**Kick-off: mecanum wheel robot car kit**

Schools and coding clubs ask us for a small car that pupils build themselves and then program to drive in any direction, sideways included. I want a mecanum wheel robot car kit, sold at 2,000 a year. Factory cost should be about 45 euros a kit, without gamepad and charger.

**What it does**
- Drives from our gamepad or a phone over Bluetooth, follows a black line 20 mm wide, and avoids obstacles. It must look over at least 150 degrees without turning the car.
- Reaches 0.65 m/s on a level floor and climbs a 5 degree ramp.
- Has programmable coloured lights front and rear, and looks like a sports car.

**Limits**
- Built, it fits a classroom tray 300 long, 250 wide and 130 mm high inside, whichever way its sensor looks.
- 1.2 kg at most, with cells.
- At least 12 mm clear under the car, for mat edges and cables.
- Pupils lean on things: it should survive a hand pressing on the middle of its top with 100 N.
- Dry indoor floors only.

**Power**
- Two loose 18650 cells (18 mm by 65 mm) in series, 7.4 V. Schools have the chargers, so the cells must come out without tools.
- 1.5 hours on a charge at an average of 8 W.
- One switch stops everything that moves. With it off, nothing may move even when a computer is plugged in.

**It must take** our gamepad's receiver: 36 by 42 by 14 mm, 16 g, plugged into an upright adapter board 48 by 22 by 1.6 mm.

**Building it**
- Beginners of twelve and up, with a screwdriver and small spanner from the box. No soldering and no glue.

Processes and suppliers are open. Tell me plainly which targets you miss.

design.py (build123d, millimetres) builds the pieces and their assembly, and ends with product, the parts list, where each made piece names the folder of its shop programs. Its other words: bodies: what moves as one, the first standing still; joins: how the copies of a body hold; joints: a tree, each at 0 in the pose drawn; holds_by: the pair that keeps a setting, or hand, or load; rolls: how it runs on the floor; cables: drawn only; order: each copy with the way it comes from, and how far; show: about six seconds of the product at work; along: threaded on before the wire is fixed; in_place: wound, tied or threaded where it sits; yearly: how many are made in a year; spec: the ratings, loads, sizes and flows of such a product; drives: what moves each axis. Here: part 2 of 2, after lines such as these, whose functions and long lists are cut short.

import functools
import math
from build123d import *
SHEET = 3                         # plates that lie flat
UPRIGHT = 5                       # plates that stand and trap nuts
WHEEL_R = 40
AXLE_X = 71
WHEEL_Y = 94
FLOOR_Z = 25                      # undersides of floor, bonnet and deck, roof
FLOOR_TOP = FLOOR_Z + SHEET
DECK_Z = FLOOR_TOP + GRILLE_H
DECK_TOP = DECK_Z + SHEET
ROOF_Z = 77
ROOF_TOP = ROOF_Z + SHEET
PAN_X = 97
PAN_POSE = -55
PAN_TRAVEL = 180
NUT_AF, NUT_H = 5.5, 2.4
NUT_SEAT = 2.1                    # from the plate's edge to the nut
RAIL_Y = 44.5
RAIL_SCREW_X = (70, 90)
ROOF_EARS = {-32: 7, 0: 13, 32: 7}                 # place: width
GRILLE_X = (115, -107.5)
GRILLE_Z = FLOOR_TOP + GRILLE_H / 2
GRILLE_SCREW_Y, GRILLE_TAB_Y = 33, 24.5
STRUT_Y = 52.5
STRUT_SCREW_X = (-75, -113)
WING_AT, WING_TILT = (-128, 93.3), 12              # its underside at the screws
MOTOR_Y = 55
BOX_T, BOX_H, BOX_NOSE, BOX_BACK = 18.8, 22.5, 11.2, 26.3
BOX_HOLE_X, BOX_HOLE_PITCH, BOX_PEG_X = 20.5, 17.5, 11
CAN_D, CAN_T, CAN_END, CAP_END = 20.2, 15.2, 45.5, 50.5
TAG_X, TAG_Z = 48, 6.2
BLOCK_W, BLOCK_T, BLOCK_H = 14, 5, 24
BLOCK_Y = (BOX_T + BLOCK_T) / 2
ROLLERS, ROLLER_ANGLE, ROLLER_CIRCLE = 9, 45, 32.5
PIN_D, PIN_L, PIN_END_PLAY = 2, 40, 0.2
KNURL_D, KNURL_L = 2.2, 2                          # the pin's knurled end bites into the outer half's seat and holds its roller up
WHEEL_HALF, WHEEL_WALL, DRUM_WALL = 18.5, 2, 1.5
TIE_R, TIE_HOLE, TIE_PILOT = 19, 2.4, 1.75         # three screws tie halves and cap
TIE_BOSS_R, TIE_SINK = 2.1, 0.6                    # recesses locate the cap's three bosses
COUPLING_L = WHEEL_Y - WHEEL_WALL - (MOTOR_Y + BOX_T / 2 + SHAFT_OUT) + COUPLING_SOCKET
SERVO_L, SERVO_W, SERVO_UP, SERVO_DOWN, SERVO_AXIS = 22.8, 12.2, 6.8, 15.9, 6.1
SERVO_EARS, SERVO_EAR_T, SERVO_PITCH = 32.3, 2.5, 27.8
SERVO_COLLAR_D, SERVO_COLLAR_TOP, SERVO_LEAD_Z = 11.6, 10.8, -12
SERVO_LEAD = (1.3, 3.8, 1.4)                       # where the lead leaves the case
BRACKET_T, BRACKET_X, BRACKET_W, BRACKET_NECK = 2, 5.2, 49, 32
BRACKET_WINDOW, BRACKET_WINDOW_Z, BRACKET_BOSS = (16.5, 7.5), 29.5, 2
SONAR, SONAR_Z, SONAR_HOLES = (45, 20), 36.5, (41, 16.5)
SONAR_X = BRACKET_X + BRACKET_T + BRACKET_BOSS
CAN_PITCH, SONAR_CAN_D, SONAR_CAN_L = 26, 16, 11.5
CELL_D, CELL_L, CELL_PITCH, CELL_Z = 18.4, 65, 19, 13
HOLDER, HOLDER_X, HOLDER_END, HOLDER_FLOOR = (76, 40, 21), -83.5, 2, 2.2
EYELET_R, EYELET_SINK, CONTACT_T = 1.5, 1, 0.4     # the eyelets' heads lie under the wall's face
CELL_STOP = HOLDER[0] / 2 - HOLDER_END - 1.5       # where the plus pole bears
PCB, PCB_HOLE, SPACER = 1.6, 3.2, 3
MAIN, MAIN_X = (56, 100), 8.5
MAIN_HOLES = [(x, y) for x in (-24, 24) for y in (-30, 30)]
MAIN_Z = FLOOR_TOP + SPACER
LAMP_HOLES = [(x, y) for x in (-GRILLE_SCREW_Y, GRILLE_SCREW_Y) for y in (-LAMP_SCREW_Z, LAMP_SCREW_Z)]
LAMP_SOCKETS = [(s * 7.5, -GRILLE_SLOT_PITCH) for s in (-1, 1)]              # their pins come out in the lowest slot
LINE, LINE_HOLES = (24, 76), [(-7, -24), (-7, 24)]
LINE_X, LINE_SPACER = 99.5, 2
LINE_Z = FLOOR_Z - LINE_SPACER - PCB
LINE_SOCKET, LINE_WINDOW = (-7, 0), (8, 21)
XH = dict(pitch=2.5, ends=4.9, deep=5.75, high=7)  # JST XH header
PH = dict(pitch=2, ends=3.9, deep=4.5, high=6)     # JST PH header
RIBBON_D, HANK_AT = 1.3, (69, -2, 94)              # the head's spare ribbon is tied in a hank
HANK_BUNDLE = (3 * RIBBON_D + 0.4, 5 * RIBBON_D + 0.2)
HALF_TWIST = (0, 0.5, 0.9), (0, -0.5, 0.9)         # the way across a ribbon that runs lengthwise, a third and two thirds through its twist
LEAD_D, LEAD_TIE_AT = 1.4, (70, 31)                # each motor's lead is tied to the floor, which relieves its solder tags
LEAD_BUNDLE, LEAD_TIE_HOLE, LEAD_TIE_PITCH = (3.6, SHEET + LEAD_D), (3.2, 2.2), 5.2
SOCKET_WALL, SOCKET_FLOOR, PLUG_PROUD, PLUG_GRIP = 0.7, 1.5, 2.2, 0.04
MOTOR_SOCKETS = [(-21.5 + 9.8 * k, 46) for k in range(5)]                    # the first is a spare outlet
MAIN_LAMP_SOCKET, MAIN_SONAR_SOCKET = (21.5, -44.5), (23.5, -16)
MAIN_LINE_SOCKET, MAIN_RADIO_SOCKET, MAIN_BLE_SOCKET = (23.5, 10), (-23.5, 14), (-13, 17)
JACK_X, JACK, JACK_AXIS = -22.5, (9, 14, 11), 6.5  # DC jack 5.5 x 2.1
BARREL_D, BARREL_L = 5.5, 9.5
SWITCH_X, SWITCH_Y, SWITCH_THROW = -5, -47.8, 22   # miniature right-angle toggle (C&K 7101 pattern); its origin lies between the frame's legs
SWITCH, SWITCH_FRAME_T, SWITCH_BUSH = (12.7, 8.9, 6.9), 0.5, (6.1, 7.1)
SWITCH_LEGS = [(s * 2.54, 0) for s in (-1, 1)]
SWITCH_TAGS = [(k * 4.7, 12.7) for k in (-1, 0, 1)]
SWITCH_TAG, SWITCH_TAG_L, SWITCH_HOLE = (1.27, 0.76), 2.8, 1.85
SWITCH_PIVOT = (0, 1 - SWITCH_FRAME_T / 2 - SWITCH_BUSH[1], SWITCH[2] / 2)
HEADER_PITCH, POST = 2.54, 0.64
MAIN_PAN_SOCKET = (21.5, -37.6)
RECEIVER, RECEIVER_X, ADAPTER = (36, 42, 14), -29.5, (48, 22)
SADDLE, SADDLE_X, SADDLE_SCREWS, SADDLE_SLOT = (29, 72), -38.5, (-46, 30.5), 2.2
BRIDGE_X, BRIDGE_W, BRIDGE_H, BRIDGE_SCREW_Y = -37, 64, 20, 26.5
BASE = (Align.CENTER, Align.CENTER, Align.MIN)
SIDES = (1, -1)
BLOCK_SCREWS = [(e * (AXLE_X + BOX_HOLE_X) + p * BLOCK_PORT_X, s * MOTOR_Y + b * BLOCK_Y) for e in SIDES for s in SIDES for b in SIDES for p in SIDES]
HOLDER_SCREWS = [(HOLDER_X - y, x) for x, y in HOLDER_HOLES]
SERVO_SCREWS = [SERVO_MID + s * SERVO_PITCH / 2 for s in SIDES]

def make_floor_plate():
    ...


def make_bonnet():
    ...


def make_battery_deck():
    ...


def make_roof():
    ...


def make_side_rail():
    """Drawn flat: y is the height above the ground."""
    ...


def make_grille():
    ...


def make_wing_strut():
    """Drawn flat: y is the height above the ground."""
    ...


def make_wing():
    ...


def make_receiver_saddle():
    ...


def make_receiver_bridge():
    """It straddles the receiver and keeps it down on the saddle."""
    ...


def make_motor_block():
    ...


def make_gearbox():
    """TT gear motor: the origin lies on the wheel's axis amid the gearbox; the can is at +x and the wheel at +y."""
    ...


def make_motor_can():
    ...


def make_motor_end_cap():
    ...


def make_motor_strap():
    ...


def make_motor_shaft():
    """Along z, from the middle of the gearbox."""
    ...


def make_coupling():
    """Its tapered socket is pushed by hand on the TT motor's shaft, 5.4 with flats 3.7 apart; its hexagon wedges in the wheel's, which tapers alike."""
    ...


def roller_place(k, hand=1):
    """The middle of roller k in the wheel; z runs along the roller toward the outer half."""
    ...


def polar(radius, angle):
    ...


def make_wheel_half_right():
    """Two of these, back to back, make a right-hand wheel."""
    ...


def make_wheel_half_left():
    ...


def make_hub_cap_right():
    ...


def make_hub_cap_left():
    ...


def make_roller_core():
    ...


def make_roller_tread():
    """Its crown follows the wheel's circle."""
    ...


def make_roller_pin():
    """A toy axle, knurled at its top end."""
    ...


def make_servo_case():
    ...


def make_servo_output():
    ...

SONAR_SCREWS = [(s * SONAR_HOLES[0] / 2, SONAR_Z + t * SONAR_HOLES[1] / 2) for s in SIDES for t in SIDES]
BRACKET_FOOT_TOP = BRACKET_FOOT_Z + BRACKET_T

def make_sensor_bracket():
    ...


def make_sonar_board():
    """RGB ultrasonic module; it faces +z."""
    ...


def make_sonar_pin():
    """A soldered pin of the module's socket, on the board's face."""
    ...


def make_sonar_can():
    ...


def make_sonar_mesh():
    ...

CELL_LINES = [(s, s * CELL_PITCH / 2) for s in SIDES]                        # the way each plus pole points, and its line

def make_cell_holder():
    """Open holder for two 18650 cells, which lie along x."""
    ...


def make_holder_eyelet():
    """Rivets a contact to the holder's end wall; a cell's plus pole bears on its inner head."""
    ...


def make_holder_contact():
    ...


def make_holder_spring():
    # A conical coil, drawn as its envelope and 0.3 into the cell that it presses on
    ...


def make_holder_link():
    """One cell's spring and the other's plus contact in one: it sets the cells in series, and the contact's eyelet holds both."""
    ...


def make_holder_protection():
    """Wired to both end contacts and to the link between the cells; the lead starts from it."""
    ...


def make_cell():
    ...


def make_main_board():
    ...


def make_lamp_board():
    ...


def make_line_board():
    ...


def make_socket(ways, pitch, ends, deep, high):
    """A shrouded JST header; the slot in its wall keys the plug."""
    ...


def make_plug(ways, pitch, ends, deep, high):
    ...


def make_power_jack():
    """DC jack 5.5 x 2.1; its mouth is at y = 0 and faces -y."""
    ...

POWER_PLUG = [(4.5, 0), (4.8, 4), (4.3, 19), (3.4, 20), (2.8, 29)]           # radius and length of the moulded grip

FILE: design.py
def make_power_plug():
    with BuildPart() as plug:
        with BuildSketch(Plane.XZ):
            Polygon((0, -BARREL_L), (BARREL_D / 2, -BARREL_L), (BARREL_D / 2, 0), *POWER_PLUG, (0, POWER_PLUG[-1][1]), align=None)
            with Locations(*[(4.7, 10 + 1.3 * k) for k in range(6)]):
                Rectangle(1.2, 0.6, mode=Mode.SUBTRACT)                      # grip ribs
            with Locations(*[(3.4, 21.5 + 2.6 * k) for k in range(3)]):
                Rectangle(2.4, 1.1, mode=Mode.SUBTRACT)                      # strain relief
        revolve(axis=Axis.Z)
    return plug.part


def make_switch_body():
    with BuildPart() as body:
        with Locations((0, SWITCH_FRAME_T / 2, 0)):
            Box(*SWITCH, align=(Align.CENTER, Align.MIN, Align.MIN))
        fillet(body.edges().filter_by(Axis.Y).group_by(Axis.Z)[-1], 0.6)
    return body.part


def make_switch_tag():
    """It leaves the body's back and is bent down through the board at x = y = 0."""
    width, thick = SWITCH_TAG
    reach = SWITCH_TAGS[0][1] - SWITCH[1] - SWITCH_FRAME_T / 2
    with BuildPart() as tag:
        with BuildSketch(Plane.YZ):
            with BuildLine():
                FilletPolyline((-reach, SWITCH_PIVOT[2]), (0, SWITCH_PIVOT[2]), (0, -SWITCH_TAG_L), radius=1)
            trace(line_width=thick)
        extrude(amount=width / 2, both=True)
    return tag.part


def make_switch_frame():
    """A face plate with two legs and the bush, and a strap over the body."""
    width, depth, height = SWITCH
    with BuildPart() as frame:
        Box(width, SWITCH_FRAME_T, height, align=BASE)
        with Locations((0, -SWITCH_FRAME_T / 2, height)):
            Box(width - 3, depth - 1, SWITCH_FRAME_T, align=(Align.CENTER, Align.MIN, Align.MIN))
        with Locations(*SWITCH_LEGS):
            Box(SWITCH_TAG[0], SWITCH_FRAME_T, SWITCH_TAG_L, align=(Align.CENTER, Align.CENTER, Align.MAX))
        with Locations(Location((0, -SWITCH_FRAME_T / 2, SWITCH_PIVOT[2]), (90, 0, 0))):
            Cylinder(SWITCH_BUSH[0] / 2, SWITCH_BUSH[1], align=BASE)
        with Locations(Location(SWITCH_PIVOT, (90, 0, 0))):
            Sphere(1.85, mode=Mode.SUBTRACT)
            Cone(1.2, 1.75, 1, align=BASE, mode=Mode.SUBTRACT)
    return frame.part


def make_switch_lever():
    with BuildPart() as lever:
        Cone(0.9, 1.3, 11.4, align=BASE)
        fillet(lever.edges().group_by(Axis.Z)[-1], 0.9)
        Sphere(1.8)
    return lever.part


def make_receiver():
    """2.4 GHz gamepad receiver in the socket of its upright adapter board, which stands at x = 0."""
    with BuildPart() as receiver:
        Box(*RECEIVER, align=(Align.MAX, Align.CENTER, Align.MIN))
        fillet(receiver.edges().filter_by(Axis.X), 3)
        with Locations((0, 0, -2)):
            Box(PCB, *ADAPTER, align=(Align.MIN, Align.CENTER, Align.MIN))
    return receiver.part


def make_ble_socket():
    with BuildPart() as socket:
        Box(4 * HEADER_PITCH, HEADER_PITCH, 8.5, align=BASE)
        with Locations((0, 0, 2.5)), GridLocations(HEADER_PITCH, 0, 4, 1):
            Box(POST - PLUG_GRIP, POST, 6, align=BASE, mode=Mode.SUBTRACT)
    return socket.part


def make_ble_module():
    with BuildPart() as module:
        with Locations((0, 0, 2.5)), GridLocations(HEADER_PITCH, 0, 4, 1):
            Box(POST, POST, 6, align=BASE)
        with Locations((0, 0, 8.5)):
            Box(4 * HEADER_PITCH, HEADER_PITCH, HEADER_PITCH, align=BASE)
        with Locations((0, 0, 8.5 + HEADER_PITCH)):
            Box(15, HEADER_PITCH, 27, align=BASE)
    return module.part


def make_twist_tie(width, height):
    """Coated wire round a bundle that runs along x; its ends are twisted together by hand."""
    with BuildPart() as tie:
        with BuildSketch(Plane.YZ):
            RectangleRounded(width + 2, height + 2, 1.3)
            RectangleRounded(width, height, 0.3, mode=Mode.SUBTRACT)
        extrude(amount=1.25, both=True)
        with Locations((0, 0, height / 2)):
            Cylinder(1.25, 8, align=BASE)          # the twisted ends
    return tie.part


# ================================================================ standard fasteners
def make_pan_screw(d, length, head_d, head_h):
    with BuildPart() as screw:
        Cylinder(head_d / 2, head_h, align=BASE)
        fillet(screw.edges().group_by(Axis.Z)[-1], head_h / 2)
        Cylinder(d / 2, length, align=(Align.CENTER, Align.CENTER, Align.MAX))
        with Locations((0, 0, head_h)), PolarLocations(0, 2, angular_range=180):
            Box(head_d / 2, d / 4, head_h, mode=Mode.SUBTRACT)
    return screw.part


def make_collar_screw():
    # DIN 967 M3 x 10: its collar keeps the acrylic under the motor blocks below 10 MPa
    with BuildPart() as screw:
        add(make_pan_screw(3, 10, 5.6, 2.35))
        Cylinder(3.75, 0.7, align=BASE)
    return screw.part


def make_countersunk_screw():
    with BuildPart() as screw:
        Cylinder(1.5, 8, align=(Align.CENTER, Align.CENTER, Align.MAX))
        Cone(1.5, 3.15, 1.65, align=(Align.CENTER, Align.CENTER, Align.MAX))
        with PolarLocations(0, 2, angular_range=180):
            Box(2.8, 0.75, 2, mode=Mode.SUBTRACT)  # cross recess
    return screw.part


def make_nut(d, flats, height):
    with BuildPart() as nut:
        with BuildSketch():
            RegularPolygon(flats / 2, 6, major_radius=False)
            Circle(d / 2, mode=Mode.SUBTRACT)
        extrude(amount=height)
    return nut.part


def make_lock_nut():
    # M3 with a nylon ring, for the screws that the motors shake
    with BuildPart() as nut:
        add(make_nut(3, NUT_AF, NUT_H))
        with Locations((0, 0, NUT_H)):
            Cone(2.6, 2.2, 1.6, align=BASE)
        Hole(1.5)
    return nut.part


def make_spacer(length):
    with BuildPart() as spacer:
        Cylinder(3, length, align=BASE)
        Hole(PCB_HOLE / 2)
    return spacer.part


# ================================================================ where everything stands
FLIP = Rot(180, 0, 0)
CORNERS = {"front left": (1, 1), "front right": (1, -1), "rear left": (-1, 1), "rear right": (-1, -1)}
# Diagonal wheels are of one hand, so the top rollers form the X that the usual sideways mix of wheel speeds needs.
HAND = {corner: end * side for corner, (end, side) in CORNERS.items()}
PHASE = {"front left": 100, "front right": 85, "rear left": 85, "rear right": 102.5}      # of a roller, from +x toward +z
MOTORS = [Location(Plane((e * AXLE_X, s * MOTOR_Y, WHEEL_R), x_dir=(e, 0, 0), z_dir=(0, 0, e * s))) for e, s in CORNERS.values()]
WHEELS = [Location(Plane((e * AXLE_X, s * WHEEL_Y, WHEEL_R), x_dir=Vector(1, 0, 0).rotate(Axis.Y, -PHASE[c]), z_dir=(0, s, 0))) for c, (e, s) in CORNERS.items()]
RIGHT_HAND, LEFT_HAND = ([w for w, c in zip(WHEELS, CORNERS) if HAND[c] == hand] for hand in SIDES)
ROLLER_AT = [w * roller_place(k, HAND[c]) for w, c in zip(WHEELS, CORNERS) for k in range(ROLLERS)]
BLOCKS = [Pos(e * (AXLE_X + BOX_HOLE_X), s * (MOTOR_Y + b * BLOCK_Y), FLOOR_TOP) for e, s in CORNERS.values() for b in SIDES]
GRILLES = [Location(Plane((x - e * UPRIGHT / 2, 0, GRILLE_Z), x_dir=(0, e, 0), z_dir=(e, 0, 0))) for x, e in zip(GRILLE_X, SIDES)]
LAMPS = [g * Pos(0, 0, -PCB) for g in GRILLES]
RAILS = [Pos(0, s * RAIL_Y + UPRIGHT / 2, 0) * Rot(90, 0, 0) for s in SIDES]
STRUTS = [Pos(0, s * STRUT_Y + UPRIGHT / 2, 0) * Rot(90, 0, 0) for s in SIDES]
WING_PLACE = Pos(WING_AT[0], 0, WING_AT[1]) * Rot(0, WING_TILT, 0)
SERVO = Pos(PAN_X, 0, DECK_TOP)
HEAD = SERVO * Rot(0, 0, PAN_POSE)
SONAR_PLACE = HEAD * Location(Plane((SONAR_X, 0, SONAR_Z), x_dir=(0, 1, 0), z_dir=(1, 0, 0)))
SONAR_CANS = [SONAR_PLACE * Pos(s * CAN_PITCH / 2, 0, PCB) for s in SIDES]
SONAR_SOCKET = SONAR_PLACE * Pos(0, BRACKET_WINDOW_Z - SONAR_Z, 0) * FLIP
SONAR_PINS = [SONAR_PLACE * Pos(k * XH["pitch"], BRACKET_WINDOW_Z - SONAR_Z, PCB) for k in range(-2, 3)]
HANK = Pos(HANK_AT) * Rot(0, 0, -135) * Rot(0, 15, 0)
LEAD_TIES = [Pos(e * LEAD_TIE_AT[0], s * LEAD_TIE_AT[1], FLOOR_Z + LEAD_BUNDLE[1] / 2) for e, s in CORNERS.values()]
TRAY = Pos(HOLDER_X, 0, DECK_TOP) * Rot(0, 0, 90)
CELL_AXES = [TRAY * Pos(0, y, CELL_Z) * Rot(0, 90 * way, 0) for way, y in CELL_LINES]
EYELETS = [TRAY * Pos(e * (HOLDER[0] / 2 - EYELET_SINK), s * CELL_PITCH / 2, CELL_Z) * Rot(0, 90 * e, 0) for e, s in ((-1, 1), (-1, -1), (1, 1))]
SADDLE_TOP = FLOOR_TOP + SHEET
RADIO = Pos(RECEIVER_X, 0, SADDLE_TOP)
RADIO_SOCKET = RADIO * Pos(PCB + PH["deep"] / 2, 0, RECEIVER[2]) * Rot(0, 0, -90)
ON_MAIN = Pos(MAIN_X, 0, MAIN_Z + PCB)
ACROSS = Rot(0, 0, 90)
JACK_PLACE = ON_MAIN * Pos(JACK_X, -MAIN[1] / 2, 0)
POWER_PLUG_PLACE = JACK_PLACE * Pos(0, 0, JACK_AXIS) * Rot(90, 0, 0)
SWITCH_PLACE = ON_MAIN * Pos(SWITCH_X, SWITCH_Y, 0)
LEVER_PLACE = SWITCH_PLACE * Pos(SWITCH_PIVOT) * Rot(0, 0, -SWITCH_THROW / 2) * Rot(90, 0, 0)
BLE_PLACE = ON_MAIN * Pos(MAIN_BLE_SOCKET) * ACROSS
XH2 = [ON_MAIN * Pos(at) for at in MOTOR_SOCKETS]
XH3 = ON_MAIN * Pos(MAIN_PAN_SOCKET)
XH5 = ON_MAIN * Pos(MAIN_SONAR_SOCKET) * ACROSS
PH3 = [ON_MAIN * Pos(MAIN_LAMP_SOCKET), *[lamp * Pos(at) * FLIP for lamp in LAMPS for at in LAMP_SOCKETS]]
PH6 = ON_MAIN * Pos(MAIN_RADIO_SOCKET) * ACROSS
PH7 = [ON_MAIN * Pos(MAIN_LINE_SOCKET) * ACROSS, Pos(LINE_X + LINE_SOCKET[0], 0, LINE_Z + PCB) * ACROSS]
SPACERS = [Pos(MAIN_X + x, y, FLOOR_TOP) for x, y in MAIN_HOLES]
LINE_SPACERS = [Pos(LINE_X + x, y, LINE_Z + PCB) for x, y in LINE_HOLES]

# Screwed joints: the screw's size, the grip up to its nut (None in a thread), and the face under each head
T_GRIP = SHEET + NUT_SEAT
BOLTS = {
    **{f"{end} grille foot": ("M3x8", T_GRIP, [Pos(x, s * GRILLE_SCREW_Y, FLOOR_Z) * FLIP for s in SIDES]) for end, x in zip(("front", "rear"), GRILLE_X)},
    **{f"{end} grille top": ("M3x8", T_GRIP, [Pos(x, s * GRILLE_SCREW_Y, DECK_TOP) for s in SIDES]) for end, x in zip(("front", "rear"), GRILLE_X)},
    "roof": ("M3x8", T_GRIP, [Pos(x, s * RAIL_Y, ROOF_TOP) * ACROSS for s in SIDES for x in ROOF_EARS]),
    "bonnet": ("M3x8", T_GRIP, [Pos(x, s * RAIL_Y, DECK_TOP) * ACROSS for s in SIDES for x in RAIL_SCREW_X]),
    "deck": ("M3x8", T_GRIP, [Pos(-x, s * RAIL_Y, DECK_TOP) * ACROSS for s in SIDES for x in RAIL_SCREW_X]),
    "struts": ("M3x8", T_GRIP, [Pos(x, s * STRUT_Y, DECK_Z) * FLIP * ACROSS for s in SIDES for x in STRUT_SCREW_X]),
    "wing": ("M3x8", T_GRIP, [WING_PLACE * Pos(0, s * STRUT_Y, SHEET) * ACROSS for s in SIDES]),
    "bridge": ("M3x8", T_GRIP, [Pos(BRIDGE_X, s * BRIDGE_SCREW_Y, FLOOR_TOP) * FLIP for s in SIDES]),
    "blocks": ("M3x10 collar", None, [Pos(x, y, FLOOR_Z) * FLIP for x, y in BLOCK_SCREWS]),
    **{f"{end} lamps": ("M3x10", UPRIGHT + PCB, [g * Pos(x, y, UPRIGHT) for x, y in LAMP_HOLES]) for end, g in zip(("front", "rear"), GRILLES)},
    "saddle": ("M3x10", 2 * SHEET, [Pos(SADDLE_SCREWS[0], s * SADDLE_SCREWS[1], SADDLE_TOP) for s in SIDES]),
    "main board": ("M3x12", PCB + SPACER + SHEET, [ON_MAIN * Pos(at) for at in MAIN_HOLES]),
    "line board": ("M3x10", PCB + LINE_SPACER + SHEET, [Pos(LINE_X + x, y, LINE_Z) * FLIP for x, y in LINE_HOLES]),
    **{f"{c} motor": ("M3x35", BOX_T + 2 * BLOCK_T, [m * Pos(BOX_HOLE_X, BOX_T / 2 + BLOCK_T, s * BOX_HOLE_PITCH / 2) * Rot(-90, 0, 0) for s in SIDES])
       for c, m in zip(CORNERS, MOTORS)},
    "holder": ("M3x8 countersunk", HOLDER_FLOOR + SHEET, [Pos(x, y, DECK_TOP + HOLDER_FLOOR) for x, y in HOLDER_SCREWS]),
    "servo": ("M2x8", SERVO_EAR_T + SHEET, [SERVO * Pos(x, 0, SERVO_EAR_T) * ACROSS for x in SERVO_SCREWS]),
    "sonar": ("M1.6x10", PCB + BRACKET_BOSS + BRACKET_T, [SONAR_PLACE * Pos(y, z - SONAR_Z, PCB) for y, z in SONAR_SCREWS]),
    "horn": ("2.2x10", None, [HEAD * Pos(0, 0, BRACKET_FOOT_TOP)]),
    **{f"{c} ties": ("2.2x10", None, [w * Pos(polar(TIE_R, a)) * Pos(0, 0, TIE_SINK - WHEEL_WALL) * FLIP for a in (0, 120, 240)]) for c, w in zip(CORNERS, WHEELS)},
    **{f"{c} centre": ("2.2x30", None, [w * Pos(0, 0, WHEEL_WALL)]) for c, w in zip(CORNERS, WHEELS)},
}
NUT_SIZES = {"M3": (3, NUT_AF, NUT_H), "M2": (2, 4, 1.6), "M1.6": (1.6, 3.2, 1.3)}


def lay_out_fasteners():
    """The places of all screws and nuts by size, and the names of those of each joint."""
    places, screws, nuts = {}, {}, {}

    def put(piece, at):
        places.setdefault(piece, []).append(at)
        return f"{piece}-{len(places[piece])}"

    for joint, (size, grip, heads) in BOLTS.items():
        nut = f"{'Lock nut' if joint.endswith('motor') else 'Nut'} {size.split('x')[0]}"
        screws[joint] = [put(f"Screw {size}", at) for at in heads]
        nuts[joint] = [put(nut, at * Pos(0, 0, -grip) * FLIP) for at in heads if grip]
    return places, screws, nuts


FASTENERS, SCREWS, NUTS = lay_out_fasteners()

if __name__ == "__main__":
    rail, grille, strut, block = make_side_rail(), make_grille(), make_wing_strut(), make_motor_block()
    gearbox, can, end_cap, strap, shaft = make_gearbox(), make_motor_can(), make_motor_end_cap(), make_motor_strap(), make_motor_shaft()
    half_right, half_left, cap_right, cap_left = make_wheel_half_right(), make_wheel_half_left(), make_hub_cap_right(), make_hub_cap_left()
    coupling, core, tread, pin = make_coupling(), make_roller_core(), make_roller_tread(), make_roller_pin()
    sonar_can, mesh, cell, eyelet = make_sonar_can(), make_sonar_mesh(), make_cell(), make_holder_eyelet()
    lamp_board, spacer, line_spacer = make_lamp_board(), make_spacer(SPACER), make_spacer(LINE_SPACER)
    lead_tie, sonar_pin, switch_tag = make_twist_tie(*LEAD_BUNDLE), make_sonar_pin(), make_switch_tag()
    xh2, xh5, ph3, ph6, ph7 = make_socket(2, **XH), make_socket(5, **XH), make_socket(3, **PH), make_socket(6, **PH), make_socket(7, **PH)
    xh2_plug, xh5_plug, ph3_plug, ph6_plug, ph7_plug = make_plug(2, **XH), make_plug(5, **XH), make_plug(3, **PH), make_plug(6, **PH), make_plug(7, **PH)
    m3x8, m3x10, m3x12, m3x35 = (make_pan_screw(3, length, 5.6, 2.4) for length in (8, 10, 12, 35))
    tie_screw, centre_screw = (make_pan_screw(2.2, length, 4.2, 1.8) for length in (10, 30))
    m2x8, m16x10, countersunk = make_pan_screw(2, 8, 4, 1.6), make_pan_screw(1.6, 10, 3.2, 1.3), make_countersunk_screw()
    nut_m3, nut_m2, nut_m16 = (make_nut(*size) for size in NUT_SIZES.values())
    collar_screw, lock_nut = make_collar_screw(), make_lock_nut()
    assembly = Compound(children=[
        Pos(0, 0, FLOOR_Z) * make_floor_plate(),  # Floor plate-1
        Pos(0, 0, DECK_Z) * make_bonnet(),  # Bonnet-1
        Pos(0, 0, DECK_Z) * make_battery_deck(),  # Battery deck-1
        Pos(0, 0, ROOF_Z) * make_roof(),  # Roof-1
        WING_PLACE * make_wing(),  # Wing-1
        *[at * rail for at in RAILS],  # Side rail
        *[at * grille for at in GRILLES],  # Grille
        *[at * strut for at in STRUTS],  # Wing strut
        Pos(SADDLE_X, 0, FLOOR_TOP) * make_receiver_saddle(),  # Receiver saddle-1
        Pos(BRIDGE_X - UPRIGHT / 2, 0, SADDLE_TOP) * ACROSS * Rot(90, 0, 0) * make_receiver_bridge(),  # Receiver bridge-1
        *[at * block for at in BLOCKS],  # Motor block
        *[at * gearbox for at in MOTORS],  # Gearbox
        *[at * can for at in MOTORS],  # Motor can
        *[at * end_cap for at in MOTORS],  # Motor end cap
        *[at * strap for at in MOTORS],  # Motor strap
        *[at * Pos(0, 0, MOTOR_Y - WHEEL_Y) * shaft for at in WHEELS],  # Motor shaft
        *[at * Pos(0, 0, -WHEEL_WALL - COUPLING_L) * coupling for at in WHEELS],  # Coupling
        *[at * turn * half_right for at in RIGHT_HAND for turn in (Location(), FLIP)],  # Wheel half right-hand
        *[at * turn * half_left for at in LEFT_HAND for turn in (Location(), FLIP)],  # Wheel half left-hand
        *[at * cap_right for at in RIGHT_HAND],  # Hub cap right-hand
        *[at * cap_left for at in LEFT_HAND],  # Hub cap left-hand
        *[at * core for at in ROLLER_AT],  # Roller core
        *[at * tread for at in ROLLER_AT],  # Roller tread
        *[at * Pos(0, 0, -PIN_L / 2) * pin for at in ROLLER_AT],  # Roller pin
        SERVO * make_servo_case(),  # Servo case-1
        HEAD * make_servo_output(),  # Servo output-1
        HEAD * make_sensor_bracket(),  # Sensor bracket-1
        SONAR_PLACE * make_sonar_board(),  # Ultrasonic module-1
        *[at * sonar_can for at in SONAR_CANS],  # Ultrasonic transducer
        *[at * Pos(0, 0, SONAR_CAN_L - 1.5) * mesh for at in SONAR_CANS],  # Transducer mesh
        SONAR_SOCKET * xh5,  # Ultrasonic socket-1
        *[at * sonar_pin for at in SONAR_PINS],  # Ultrasonic pin
        HANK * make_twist_tie(*HANK_BUNDLE),  # Ribbon tie-1
        *[at * lead_tie for at in LEAD_TIES],  # Lead tie
        TRAY * make_cell_holder(),  # Cell holder-1
        TRAY * Pos(0, 0, HOLDER_FLOOR) * make_holder_protection(),  # Holder protection board-1
        *[at * eyelet for at in EYELETS],  # Holder eyelet
        CELL_AXES[1] * Pos(0, 0, HOLDER[0] / 2 - HOLDER_END) * FLIP * make_holder_contact(),  # Holder contact-1
        CELL_AXES[0] * Pos(0, 0, HOLDER_END - HOLDER[0] / 2) * make_holder_spring(),  # Holder spring-1
        CELL_AXES[1] * Pos(0, 0, HOLDER_END - HOLDER[0] / 2) * make_holder_link(),  # Holder link spring-1
        *[at * Pos(0, 0, CELL_STOP - CELL_L) * cell for at in CELL_AXES],  # Battery cell 3.7 V 2.2 Ah
        Pos(MAIN_X, 0, MAIN_Z) * make_main_board(),  # Main board-1
        *[at * lamp_board for at in LAMPS],  # Lamp board
        Pos(LINE_X, 0, LINE_Z) * make_line_board(),  # Line sensor board-1
        *[at * spacer for at in SPACERS],  # Spacer
        *[at * line_spacer for at in LINE_SPACERS],  # Line sensor spacer
        RADIO * make_receiver(),  # Receiver-1
        RADIO_SOCKET * ph6,  # Receiver socket-1
        JACK_PLACE * make_power_jack(),  # Power jack-1

        POWER_PLUG_PLACE * make_power_plug(),  # Power plug-1
        SWITCH_PLACE * make_switch_body(),  # Power switch-1
        *[SWITCH_PLACE * Pos(at) * switch_tag for at in SWITCH_TAGS],  # Switch tag
        SWITCH_PLACE * make_switch_frame(),  # Switch frame-1
        LEVER_PLACE * make_switch_lever(),  # Switch lever-1
        BLE_PLACE * make_ble_socket(),  # BLE socket-1
        BLE_PLACE * make_ble_module(),  # BLE module-1
        XH3 * make_socket(3, **XH),  # Servo socket-1
        XH3 * make_plug(3, **XH),  # Servo plug-1
        *[at * xh2 for at in XH2],  # Socket XH2
        *[at * xh2_plug for at in XH2[1:]],  # Plug XH2
        XH5 * xh5,  # Socket XH5-1
        *[at * xh5_plug for at in (XH5, SONAR_SOCKET)],  # Plug XH5
        *[at * ph3 for at in PH3],  # Socket PH3
        *[at * ph3_plug for at in PH3[:4]],  # Plug PH3
        PH6 * ph6,  # Socket PH6-1
        *[at * ph6_plug for at in (PH6, RADIO_SOCKET)],  # Plug PH6
        *[at * ph7 for at in PH7],  # Socket PH7
        *[at * ph7_plug for at in PH7],  # Plug PH7
        *[at * m3x8 for at in FASTENERS["Screw M3x8"]],  # Screw M3x8
        *[at * m3x10 for at in FASTENERS["Screw M3x10"]],  # Screw M3x10
        *[at * m3x12 for at in FASTENERS["Screw M3x12"]],  # Screw M3x12
        *[at * collar_screw for at in FASTENERS["Screw M3x10 collar"]],  # Screw M3x10 collar
        *[at * m3x35 for at in FASTENERS["Screw M3x35"]],  # Screw M3x35
        *[at * countersunk for at in FASTENERS["Screw M3x8 countersunk"]],  # Screw M3x8 countersunk
        *[at * m2x8 for at in FASTENERS["Screw M2x8"]],  # Screw M2x8
        *[at * m16x10 for at in FASTENERS["Screw M1.6x10"]],  # Screw M1.6x10
        *[at * tie_screw for at in FASTENERS["Screw 2.2x10"]],  # Screw 2.2x10
        *[at * centre_screw for at in FASTENERS["Screw 2.2x30"]],  # Screw 2.2x30
        *[at * nut_m3 for at in FASTENERS["Nut M3"]],  # Nut M3
        *[at * lock_nut for at in FASTENERS["Lock nut M3"]],  # Lock nut M3
        *[at * nut_m2 for at in FASTENERS["Nut M2"]],  # Nut M2
        *[at * nut_m16 for at in FASTENERS["Nut M1.6"]],  # Nut M1.6
    ])


# ================================================================ the product
UP, DOWN, AHEAD, LEFT, RIGHT = [0, 0, 1], [0, 0, -1], [1, 0, 0], [0, 1, 0], [0, -1, 0]
CELL = "Battery cell 3.7 V 2.2 Ah"


def copies(piece, count, first=1):
    return [f"{piece}-{n}" for n in range(first, first + count)]


def point(place, x=0, y=0, z=0):
    return [round(v, 4) for v in (place * Pos(x, y, z)).position]


def way(place, sign=1):
    return [round(sign * v, 6) for v in Plane(place).z_dir]


def put(names, direction, travel):
    return {"put": names, "from": direction, "travel": travel}


def drive_in(joint, nuts=False):
    """The screws of a joint, and its nuts if they are not trapped beforehand."""
    size, _, heads = BOLTS[joint]
    length = float(size.split("x")[1].split()[0])
    return [put(SCREWS[joint], way(heads[0]), length + 3)] + [put(NUTS[joint], way(heads[0], -1), 8)] * nuts


def wheel_pieces(n, corner):
    """Outer half, inner half and hub cap of wheel n."""
    hand, k = "right-hand" if HAND[corner] > 0 else "left-hand", n // 2
    return [*copies(f"Wheel half {hand}", 2, 2 * k + 1), f"Hub cap {hand}-{k + 1}"]


def of_wheel(n):
    return range(n * ROLLERS + 1, (n + 1) * ROLLERS + 1)


def drive_steps(n, corner):
    out = [0, CORNERS[corner][1], 0]
    return [{"group": f"{corner} drive", "steps": [
        {"put": [f"{piece}-{n + 1}" for piece in ("Gearbox", "Motor can", "Motor end cap", "Motor strap", "Motor shaft")]},
        put([f"Motor block-{2 * n + 1}"], out, 20), put([f"Motor block-{2 * n + 2}"], [-v for v in out], 20), *drive_in(f"{corner} motor", True)]},
        put([f"@{corner} drive"], UP, 40)]


def grille_steps(n, end):
    out, back = way(GRILLES[n]), way(GRILLES[n], -1)
    return [{"group": f"{end} lamp board", "steps": [{"put": [f"Lamp board-{n + 1}"]}, put(copies("Socket PH3", 2, 2 * n + 2), back, 10)]},
            {"group": f"{end} grille", "steps": [{"put": [f"Grille-{n + 1}"]}, put([f"@{end} lamp board"], back, 20), *drive_in(f"{end} lamps", True),
                                                 put(NUTS[f"{end} grille foot"] + NUTS[f"{end} grille top"], out, 10)]},
            put([f"@{end} grille"], UP, 50), *drive_in(f"{end} grille foot")]


def wheel_steps(n, corner):
    """The wheel is built up on its hub cap, face down; each pin is pressed in and stands by itself."""
    outer, inner, cap = wheel_pieces(n, corner)
    out, inward = way(WHEELS[n]), way(WHEELS[n], -1)
    # The tread isn't slid on: it is moulded round the core
    rollers = [step for k in of_wheel(n) for step in (
        {"group": f"roller {k}", "steps": [{"put": [f"Roller core-{k}"]}, put([f"Roller tread-{k}"], way(ROLLER_AT[k - 1]), 40)]},
        put([f"Roller pin-{k}"], way(ROLLER_AT[k - 1], -1), 45), put([f"@roller {k}"], way(ROLLER_AT[k - 1], -1), 45))]
    return [{"group": f"{corner} wheel", "steps": [{"put": [cap]}, put([outer], inward, 25), *rollers, put([inner], inward, 30), *drive_in(f"{corner} ties")]},
            put([f"Coupling-{n + 1}"], out, 15), put([f"@{corner} wheel"], out, 40), put(SCREWS[f"{corner} centre"], out, 50)]


def via(at, to=None, across=None, body="frame"):
    """A station of a flat cable: its middle, and where they matter its direction and the way across it."""
    return body, Vector(at), to and Vector(to), across and Vector(across)


def at_plug(place, kind, sign, body="frame"):
    """The station where a cable leaves (1) or enters (-1) a plug."""
    return via(point(place, z=kind["high"] + PLUG_PROUD), way(place, sign), tuple(Plane(place).x_dir), body)


def flat_cable(d, colours, *stations):
    """One wire a colour, side by side. Between the stations that fix it, the cable follows its course without twisting."""
    wires, across = [{"d": d, "finish": f"{colour} plastic", "through": []} for colour in colours], stations[0][3]
    for n, (body, at, to, fixed) in enumerate(stations):
        to = (to or (at - stations[n - 1][1]).normalized() + (stations[n + 1][1] - at).normalized()).normalized()
        across = (fixed if fixed.dot(across) >= 0 else -fixed) if fixed else across
        across = (across - to * across.dot(to)).normalized()
        for k, wire in enumerate(wires):
            wire["through"].append([body, [round(v, 2) for v in at + across * d * (k - (len(wires) - 1) / 2)], [round(v, 3) for v in to]])
    return wires


def motor_lead(corner, socket, *course):
    """From the solder tags past the grille's waist, along the inside of the drive and through its tie."""
    end, side = CORNERS[corner]
    here = lambda x, y, z: (end * x, side * y, z)
    wires = flat_cable(LEAD_D, ("black", "red"), via(here(106, 40.5, 44), here(-1, -0.2, 0), UP), via(here(92, 37.5, 40.5), here(-1, -0.2, -0.3)),
                       via(here(83, 33.5, 33.5), across=here(0, -0.8, 0.6)),
                       *[via(here(LEAD_TIE_AT[0] + x, LEAD_TIE_AT[1], FLOOR_TOP + LEAD_D / 2), here(-1, 0, 0), LEFT) for x in (2, -2)], *course, at_plug(XH2[socket], XH, -1))
    tag = AXLE_X + TAG_X, MOTOR_Y - CAN_T / 2 - 1.5
    wires[0]["through"][:0] = [["frame", here(*tag, WHEEL_R - TAG_Z), here(0, -0.4, 0.9)], ["frame", here(114, 42.5, 41.5), here(-0.85, -0.25, 0.45)]]
    wires[1]["through"][:0] = [["frame", here(*tag, WHEEL_R + TAG_Z), here(-0.6, -0.8, 0)]]
    return wires


def in_hank(along, aside, heading):
    """A station of the head's ribbon in the hank that the twist tie holds."""
    return via(point(HANK, along, aside), tuple(Plane(HANK * Rot(0, 0, heading)).x_dir), tuple(Plane(HANK).z_dir))


def ribbon(ways):
    return ["#e8a0a8"] + ["white"] * (ways - 1)


# Rails
#   Cells, 7.4 V (5.8 to 8.4): two in series, charged outside the car. The holder's protection board watches each of them, and cuts the lead at 2.9 V or 10 A
#   Motor rail, 7.4 V, 6.6 A at the peak (motors 5 A, converter 1.6 A): by the 20 AWG twin lead, the 8 A plug and jack, a 7 A fuse and two MOSFETs back to back,
#     which block reversed cells. The toggle switch works their gates and is the stop: with it off, no motor, servo or lamp has a supply
#   5 V, 2 A: the AP63205 converter, from the motor rail; for servos and lamps
#   Logic, 4.7 V, 0.3 A: by one diode from the 5 V rail, and by another and a 0.5 A fuse from USB, which so feeds nothing that moves
# Loads and inputs
#   four wheel motors, 5 ohm, 1.2 A stalled at 6 V: two DRV8411 (4 A a bridge at the peak) on the motor rail, which chop at 1.25 A and are steered by the PCA9685;
#     a resettable fuse in each motor's line (holds 0.5 A) opens after some seconds of stall; red and black leads to the XH2 sockets
#   pan servo, 0.65 A stalled: 5 V and a timer output of the ATmega328P; brown, red and orange lead to the keyed XH3 socket at the right flank
#   lamps, 1 A at full white: 5 V and one data line; a 3-way ribbon to the front board, and another from there to the rear board
#   ultrasonic module, 0.1 A: logic rail, trigger, echo and light data from the ATmega328P; 5-way ribbon to the XH5 socket
#   line sensors, 0.1 A: logic rail and five analogue inputs; 7-way ribbon to the PH7 socket
#   gamepad receiver, 0.03 A: logic rail and SPI; 6-way ribbon to the PH6 socket. The BLE module stands in its own socket
# Each ribbon joins like pins of its two keyed plugs: its marked wire is the supply, on pin 1, and its last wire is ground.
#   The lamps' and the receiver's ribbons take a half twist on the way to do so
# The car has no brakes, encoders or fans.
CABLES = [
    *flat_cable(1.6, ("black", "black"), via(point(TRAY, -HOLDER[0] / 2, 0, 4), (0, -1, 0), UP), via((-76, -46, 75.5), (1, -0.2, 0)), via((-60, -50.5, 75.5)),
                via((-45, -60, 65)), via((-26, -77, 54)), via((-16.5, -86.5, 46.5), (0.5, -0.1, -0.85)),
                via(point(POWER_PLUG_PLACE, z=POWER_PLUG[-1][1]), LEFT, AHEAD)),
    *motor_lead("front left", 4, via((57, 34, 38)), via((48, 37, 55)), via((36, 39, 63)), via((27.5, 44, 55))),
    *motor_lead("front right", 3, via((56, -23, 31)), via((50, 0, 34)), via((47, 24, 44)), via((38, 34, 62)), via((24, 40, 61))),
    *motor_lead("rear left", 1, via((-57, 34, 36)), via((-44, 37, 55)), via((-14, 38, 64)), via((-3.5, 43, 55))),
    *motor_lead("rear right", 2, via((-58, -30, 36)), via((-54, -22, 53)), via((-48, 8, 62)), via((-22, 29, 69)), via((-1, 38.5, 64))),
    *flat_cable(1.2, ("brown", "red", "orange"), via(point(SERVO, SERVO_AXIS + SERVO_LEAD[0], 0, SERVO_LEAD_Z), AHEAD, LEFT), via((108.4, 0, 53.5), DOWN), via((104, 0, 49), (-1, 0, 0)),
                via((84, -10, 51)), via((68, -36, 53)), via((52, -43, 50.5)), via((39, -39.5, 58)), via((31, -34.5, 54)), at_plug(XH3, XH, -1)),
    *flat_cable(RIBBON_D, ribbon(5), at_plug(SONAR_SOCKET, XH, 1, "head"), via((85, 12, 98), (-1, 0, -0.1), (0, 0.2, -1)),
                in_hank(-2, -RIBBON_D, 0), in_hank(2, -RIBBON_D, 0), in_hank(16, -7.3, 0), in_hank(20.8, -2.5, 90), in_hank(16, 2.3, 180), in_hank(2, 0, 180),
                in_hank(-2, 0, 180), in_hank(-11.5, -1.8, 180), in_hank(-16.3, 3, 90), in_hank(-11.5, 7.8, 0), in_hank(-6, 4.4, -56), in_hank(0, RIBBON_D, 0), via((59, -21, 82)), via((49, -33, 73)),
                via((37, -27, 66)), via((32, -18, 54)), at_plug(XH5, XH, -1)),
    *flat_cable(1.2, ribbon(7), at_plug(PH7[1], PH, 1), via((84.5, 0, 39)), via((56, 5, 44)), via((40, 10, 51)), at_plug(PH7[0], PH, -1)),
    *flat_cable(1.2, ribbon(3), at_plug(PH3[0], PH, 1), via((27, -44, 55)), via((30, -38, 67)), via((41, -35, 63)),
                via((54, -27, 52), across=HALF_TWIST[0]), via((78, -16, 45), across=HALF_TWIST[1]), at_plug(PH3[1], PH, -1)),
    *flat_cable(1.2, ribbon(3), at_plug(PH3[2], PH, 1), via((76, 12, 53)), via((40, 4, 62), across=HALF_TWIST[0]), via((-10, -6, 64), across=HALF_TWIST[1]),
                via((-45, -4, 56), across=LEFT), via((-76, 5, 48)), at_plug(PH3[3], PH, -1)),
    *flat_cable(1.2, ribbon(6), at_plug(RADIO_SOCKET, PH, 1), via((-25.5, 1, 62), UP, (0.6, -0.8, 0)), via((-20.5, 7.5, 70), (0.6, 0.8, 0), (0.8, -0.6, 0)),
                via((-15, 14, 61), DOWN, AHEAD), via((-15, 14, 51), DOWN, (0.7, 0.7, 0)), at_plug(PH6, PH, -1)),
]

PLUGGED = [*zip(copies("Plug XH2", 4), copies("Socket XH2", 4, 2)), ("Plug XH5-1", "Socket XH5-1"), ("Plug XH5-2", "Ultrasonic socket-1"),
           *zip(copies("Plug PH3", 4), copies("Socket PH3", 4)), ("Plug PH6-1", "Socket PH6-1"), ("Plug PH6-2", "Receiver socket-1"),
           *zip(copies("Plug PH7", 2), copies("Socket PH7", 2)), ("Power plug-1", "Power jack-1"), ("BLE module-1", "BLE socket-1"),
           ("Servo plug-1", "Servo socket-1")]
ON_MAIN_BOARD = [*copies("Socket XH2", 5), "Socket XH5-1", "Socket PH3-1", "Socket PH6-1", "Socket PH7-1", "Servo socket-1", "Power jack-1", "BLE socket-1"]
SWITCH_UNIT = ["Power switch-1", "Switch frame-1", *copies("Switch tag", 3)]
SONAR_UNIT = ["Ultrasonic module-1", *copies("Ultrasonic transducer", 2), *copies("Transducer mesh", 2), "Ultrasonic socket-1", *copies("Ultrasonic pin", 5)]
HOLDER_UNIT = ["Cell holder-1", "Holder protection board-1", *copies("Holder eyelet", 3), "Holder contact-1", "Holder spring-1", "Holder link spring-1"]
ACRYLIC = {"material": "acrylic", "finish": "#141416 gloss plastic"}
TT = "TT gear motor 48:1, 3-6 V, 200 rpm, double shaft, clear strap, no lug"
SG90 = "hobby servo micro 9 g, plastic gears, 0.18 N m, with potentiometer"
SONAR_NAME = "ultrasonic range sensor module with RGB LEDs, 5 V"
HOLDER_NAME = "battery holder 2 x 18650, 7.4 V, 20 AWG leads, with 2S protection board, 10 A"
RADIO_NAME = "2.4 GHz gamepad receiver with adapter board, 5 V"
SWITCH_NAME = "miniature toggle switch, right angle, for boards, 28 V 5 A"


def bought(name, material, finish, grams, **more):
    return {"bought": name, "material": material, "finish": finish, "grams": grams, **more}


product = {
    "name": "Mecanum wheel robot car kit",
    "yearly": 2000,
    "pieces": {
        **{name: {"folder": name.lower().replace(" ", "_"), **ACRYLIC}
           for name in ("Floor plate", "Bonnet", "Battery deck", "Roof", "Wing", "Grille", "Wing strut", "Receiver saddle", "Receiver bridge")},
        "Side rail": {"folder": "side_rail", "material": "aluminium 6082-T6", "finish": "aluminium"},
        "Motor block": {"folder": "motor_block", "material": "aluminium 6063-T6", "finish": "aluminium"},
        "Coupling": {"folder": "coupling", "material": "acetal (POM)", "finish": "light grey plastic"},
        **{f"Wheel half {hand}-hand": {"folder": f"wheel_half_{hand}", "material": "ABS", "finish": "#e2201f plastic"} for hand in ("right", "left")},
        **{f"Hub cap {hand}-hand": {"folder": f"hub_cap_{hand}", "material": "ABS", "finish": "#a5a3a0 paint"} for hand in ("right", "left")},
        "Roller core": {"folder": "roller_core", "material": "PP", "finish": "white plastic"},
        "Roller tread": {"folder": "roller_tread", "material": "TPE", "finish": "black rubber"},
        "Sensor bracket": {"folder": "sensor_bracket", "material": "ABS", "finish": "black plastic"},
        **{name: {"folder": name.lower().replace(" ", "_"), "material": "FR4", "finish": "black plastic"} for name in ("Main board", "Lamp board", "Line sensor board")},
        "Roller pin": bought(f"toy axle pin {PIN_D} x {PIN_L}, knurled at one end to {KNURL_D}, nickel-plated steel", "steel", "nickel", 1),
        "Gearbox": bought(TT, "abs", "#e8d22e plastic", 11),
        "Motor can": bought(TT, "zinc steel", "zinc steel", 15.5),
        "Motor end cap": bought(TT, "nylon", "black plastic", 1.5),
        "Motor strap": bought(TT, "pc", "clear", 0.4, flexible=True),
        "Motor shaft": bought(TT, "nylon", "white plastic", 0.8),
        "Servo case": bought(SG90, "pc", "#1f4fc4 plastic", 8.5),
        "Servo output": bought(SG90, "nylon", "white plastic", 0.5),
        "Ultrasonic module": bought(SONAR_NAME, "FR4", "black plastic", 4),
        "Ultrasonic transducer": bought(SONAR_NAME, "aluminium", "aluminium", 2),
        "Transducer mesh": bought(SONAR_NAME, "steel", "dark grey paint", 0.1),
        "Ultrasonic socket": bought(SONAR_NAME, "nylon", "white plastic", 0.5),
        "Ultrasonic pin": bought(SONAR_NAME, "brass, tinned", "nickel", 0.01),
        "Cell holder": bought(HOLDER_NAME, "PP", "black plastic", 13),
        "Holder protection board": bought(HOLDER_NAME, "FR4", "dark green plastic", 0.7),
        "Holder eyelet": bought(HOLDER_NAME, "brass", "brass", 0.25),
        "Holder contact": bought(HOLDER_NAME, "steel, nickel plated", "nickel", 0.22),
        "Holder spring": bought(HOLDER_NAME, "spring steel, nickel plated", "nickel", 0.35, flexible=True),
        "Holder link spring": bought(HOLDER_NAME, "spring steel, nickel plated", "nickel", 0.6, flexible=True),
        CELL: {"bought": "CELL 18650", "finish": "#1e90e8 plastic", "grams": 44},
        "Spacer": bought("round spacer M3 x 3, bore 3.2, outside 6, nylon", "nylon", "black plastic", 0.07),
        "Line sensor spacer": bought("round spacer M3 x 2, bore 3.2, outside 6, nylon", "nylon", "black plastic", 0.05),
        "Receiver": bought(RADIO_NAME, "abs", "black plastic", 16),
        "Receiver socket": bought(RADIO_NAME, "nylon", "white plastic", 0.4),
        "Power jack": bought("high-current DC jack 5.5 x 2.1 for boards, 8 A (Kycon KLDHCX-8 type)", "pbt", "black plastic", 1.3),
        "Power plug": bought("high-current DC plug 5.5 x 2.1, 8 A, moulded on the holder's lead", "pvc", "black plastic", 4),
        "Power switch": bought(SWITCH_NAME, "nylon", "#2a9be0 plastic", 1.5),
        "Switch tag": bought(SWITCH_NAME, "brass, silver plated", "nickel", 0.08),
        "Switch frame": bought(SWITCH_NAME, "brass", "nickel", 1.5),
        "Switch lever": bought(SWITCH_NAME, "brass", "chrome", 0.5),
        "BLE socket": bought("pin socket 1 x 4, 2.54 mm", "pbt", "black plastic", 0.3),
        "BLE module": bought("BLE 4.0 serial module, 5 V", "FR4", "dark blue plastic", 2.5),
        "Ribbon tie": bought("twist tie 2.5 x 50, PVC-coated steel wire, for the head's ribbon", "pvc", "white plastic", 0.2),
        "Lead tie": bought("twist tie 2.5 x 50, PVC-coated steel wire, for a motor lead", "pvc", "white plastic", 0.2),
        "Servo socket": bought("JST XH header, 3-way, black", "nylon", "black plastic", 0.3),
        "Servo plug": bought("JST XH crimp housing, 3-way, black, on the servo's lead", "nylon", "black plastic", 0.3),
        **{f"{part} {series}{ways}": bought(f"JST {series} {kind}, {ways}-way", "nylon", "white plastic", 0.1 * ways)
           for part, kind in (("Socket", "header"), ("Plug", "crimp housing")) for series, ways in (("XH", 2), ("XH", 5), ("PH", 3), ("PH", 6), ("PH", 7))},
        **{f"Screw {size}": {"bought": f"ISO7045 {size}", "finish": "nickel"} for size in ("M3x8", "M3x10", "M3x12", "M3x35", "M2x8", "M1.6x10")},
        **{f"Screw {size}": {"bought": f"TAPPING {size}"} for size in ("2.2x10", "2.2x30")},
        "Screw M3x10 collar": bought("pan head screw with collar M3 x 10, cross recess, DIN 967", "steel", "nickel", 1,
                                     threads=[{"male": True, "d": 3, "pitch": 0.5, "from": [0, 0, 0], "to": [0, 0, -10]}]),
        "Screw M3x8 countersunk": bought("countersunk screw M3 x 8, cross recess, ISO 7046", "steel", "nickel", 0.5,
                                         threads=[{"male": True, "d": 3, "pitch": 0.5, "from": [0, 0, -1.65], "to": [0, 0, -8]}]),
        **{f"Nut {size}": {"bought": f"ISO4032 {size}", "finish": "nickel"} for size in NUT_SIZES},
        "Lock nut M3": {"bought": "ISO10511 M3", "finish": "nickel"},
    },
    "bodies": {
        "frame": ["Floor plate-1"],
        **{f"{c} wheel": [f"Motor shaft-{n + 1}", f"Coupling-{n + 1}", *wheel_pieces(n, c), *[f"Roller pin-{k}" for k in of_wheel(n)],
                          *SCREWS[f"{c} ties"], *SCREWS[f"{c} centre"]] for n, c in enumerate(CORNERS)},
        **{f"roller {k}": [f"Roller core-{k}", f"Roller tread-{k}"] for n in range(len(CORNERS)) for k in of_wheel(n)},
        "head": ["Servo output-1", "Sensor bracket-1", *SONAR_UNIT, "Plug XH5-2", *SCREWS["horn"], *SCREWS["sonar"], *NUTS["sonar"]],
        "switch lever": ["Switch lever-1"],
    },
    "joins": [
        *[[f"Roller tread-{k}", f"Roller core-{k}", "overmould"] for n in range(len(CORNERS)) for k in of_wheel(n)],
        *[[f"Roller pin-{k}", wheel_pieces(n, c)[0], "press"] for n, c in enumerate(CORNERS) for k in of_wheel(n)],
        *[[f"Coupling-{n + 1}", other, "press"] for n, c in enumerate(CORNERS) for other in (f"Motor shaft-{n + 1}", wheel_pieces(n, c)[1])],
        *[[part, "Main board-1", "solder"] for part in (*ON_MAIN_BOARD, *SWITCH_UNIT[1:])],
        *[[f"Socket PH3-{k + 2}", f"Lamp board-{k // 2 + 1}", "solder"] for k in range(4)],
        ["Socket PH7-2", "Line sensor board-1", "solder"],
        *[[plug, socket, "press"] for plug, socket in PLUGGED],              # held by their spring contacts and latch bumps, and pulled by hand
        *[[tie, "Floor plate-1", "tie"] for tie in copies("Lead tie", 4)],
        *[[cell, "Cell holder-1", "snap"] for cell in copies(CELL, 2)],
    ],
    "joints": [
        *[{"name": f"{c} wheel", "type": "hinge", "on": "frame", "moves": f"{c} wheel", "at": point(w), "axis": LEFT} for c, w in zip(CORNERS, WHEELS)],
        *[{"name": f"roller {k}", "type": "hinge", "on": f"{c} wheel", "moves": f"roller {k}", "at": point(ROLLER_AT[k - 1]), "axis": way(ROLLER_AT[k - 1])}
          for n, c in enumerate(CORNERS) for k in of_wheel(n)],
        {"name": "pan", "type": "hinge", "on": "frame", "moves": "head", "at": point(SERVO, z=SERVO_COLLAR_TOP), "axis": UP,
         "range": [-PAN_TRAVEL / 2 - PAN_POSE, PAN_TRAVEL / 2 - PAN_POSE]},
        {"name": "power switch", "type": "hinge", "on": "frame", "moves": "switch lever", "at": point(LEVER_PLACE), "axis": UP, "range": [0, SWITCH_THROW],
         "holds_by": ["Switch frame-1", "Switch lever-1"]},
    ],
    "drives": [
        *[{"joint": f"{c} wheel", "by": [f"Gearbox-{n + 1}", f"Motor shaft-{n + 1}"], "rated": 0.02, "peak": 0.08, "speed": 1200} for n, c in enumerate(CORNERS)],
        {"joint": "pan", "by": ["Servo case-1", "Servo output-1"], "rated": 0.05, "peak": 0.18, "speed": 600},
    ],
    "rolls": {"along": AHEAD, "wheels": [[f"{c} wheel", *[f"Roller tread-{k}" for k in of_wheel(n)]] for n, c in enumerate(CORNERS)]},
    "cables": CABLES,
    "order": [
        {"put": ["Floor plate-1"]},
        *[step for n, c in enumerate(CORNERS) for step in drive_steps(n, c)],
        *drive_in("blocks"), {"put": copies("Lead tie", 4), "in_place": "tied"},
        {"group": "line sensor", "steps": [{"put": ["Line sensor board-1"]}, put(["Socket PH7-2"], UP, 10), put(["Plug PH7-2"], UP, 12)]},
        put(copies("Line sensor spacer", 2), DOWN, 10), put(["@line sensor"], DOWN, 15), *drive_in("line board", True),
        {"group": "controller", "steps": [{"put": ["Main board-1"]}, put(ON_MAIN_BOARD, UP, 15), put([*SWITCH_UNIT, "Switch lever-1"], UP, 15), put(["BLE module-1"], UP, 15)]},
        put(copies("Spacer", 4), UP, 10), put(["@controller"], UP, 40), *drive_in("main board", True),
        {"group": "radio", "steps": [{"put": ["Receiver bridge-1"]}, put(NUTS["bridge"], AHEAD, 10), put(["Receiver-1", "Receiver socket-1"], DOWN, 25),
                                     put(["Receiver saddle-1"], DOWN, 10), *drive_in("bridge"), put(["Plug PH6-2"], way(RADIO_SOCKET), 10)]},
        put(["@radio"], UP, 40), *drive_in("saddle", True),
        *[step for n, end in enumerate(("front", "rear")) for step in grille_steps(n, end)],
        put([*copies("Plug XH2", 4), "Plug XH5-1", "Plug PH3-1", "Plug PH6-1", "Plug PH7-1"], UP, 12),
        put(copies("Plug PH3", 2, 2), way(PH3[1]), 10), put(["Plug PH3-4"], way(PH3[3]), 10),
        {"group": "bonnet", "steps": [{"put": ["Bonnet-1"]}, put(["Servo case-1", "Servo output-1"], UP, 25), *drive_in("servo"),
                                      {"put": NUTS["servo"], "path": [[0, 0, -4], [0, 12, 0]]}]},
        {"group": "struts", "steps": [{"put": copies("Wing strut", 2)}, put(NUTS["struts"] + NUTS["wing"], LEFT, 10), put(["Wing-1"], way(WING_PLACE), 10), *drive_in("wing")]},
        {"group": "deck", "steps": [{"put": ["Battery deck-1"]}, put(HOLDER_UNIT, UP, 25), *drive_in("holder", True), put(["@struts"], UP, 30), *drive_in("struts")]},
        {"group": "body", "steps": [{"put": copies("Side rail", 2)}, put(NUTS["roof"] + NUTS["bonnet"] + NUTS["deck"], LEFT, 10),
                                    put(["@bonnet"], UP, 35), *drive_in("bonnet"), put(["@deck"], UP, 25), *drive_in("deck")]},
        put(["@body"], UP, 50), *drive_in("front grille top"), *drive_in("rear grille top"), put(["Servo plug-1"], UP, 45),
        put(["Roof-1"], UP, 10), *drive_in("roof"),
        put(["Sensor bracket-1"], UP, 10), *drive_in("horn"), put(SONAR_UNIT, way(SONAR_PLACE), 20), *drive_in("sonar", True), put(["Plug XH5-2"], way(SONAR_SOCKET), 12),
        {"put": ["Ribbon tie-1"], "in_place": "tied"},
        *[step for n, c in enumerate(CORNERS) for step in wheel_steps(n, c)],
        put(copies(CELL, 2), UP, 25), put(["Power plug-1"], RIGHT, 15),
    ],
    "show": [
        {"move": {"power switch": SWITCH_THROW}, "seconds": 0.3},
        {"light": True, "seconds": 0.2},
        {"move": {"pan": -PAN_POSE, "roll": 150}, "seconds": 1.5},
        {"move": {"pan": 75 - PAN_POSE}, "seconds": 0.8},
        {"move": {"pan": -75 - PAN_POSE}, "seconds": 1.2},
        {"move": {"pan": -PAN_POSE, "roll": -100}, "seconds": 1.5},
        {"move": {"pan": 0, "roll": 0}, "seconds": 1},
    ],
    "spec": {"size": [268, 225, 118], "grams": 1090, "volts": 7.4, "watts": 8, "run_hours": 1.5},
}
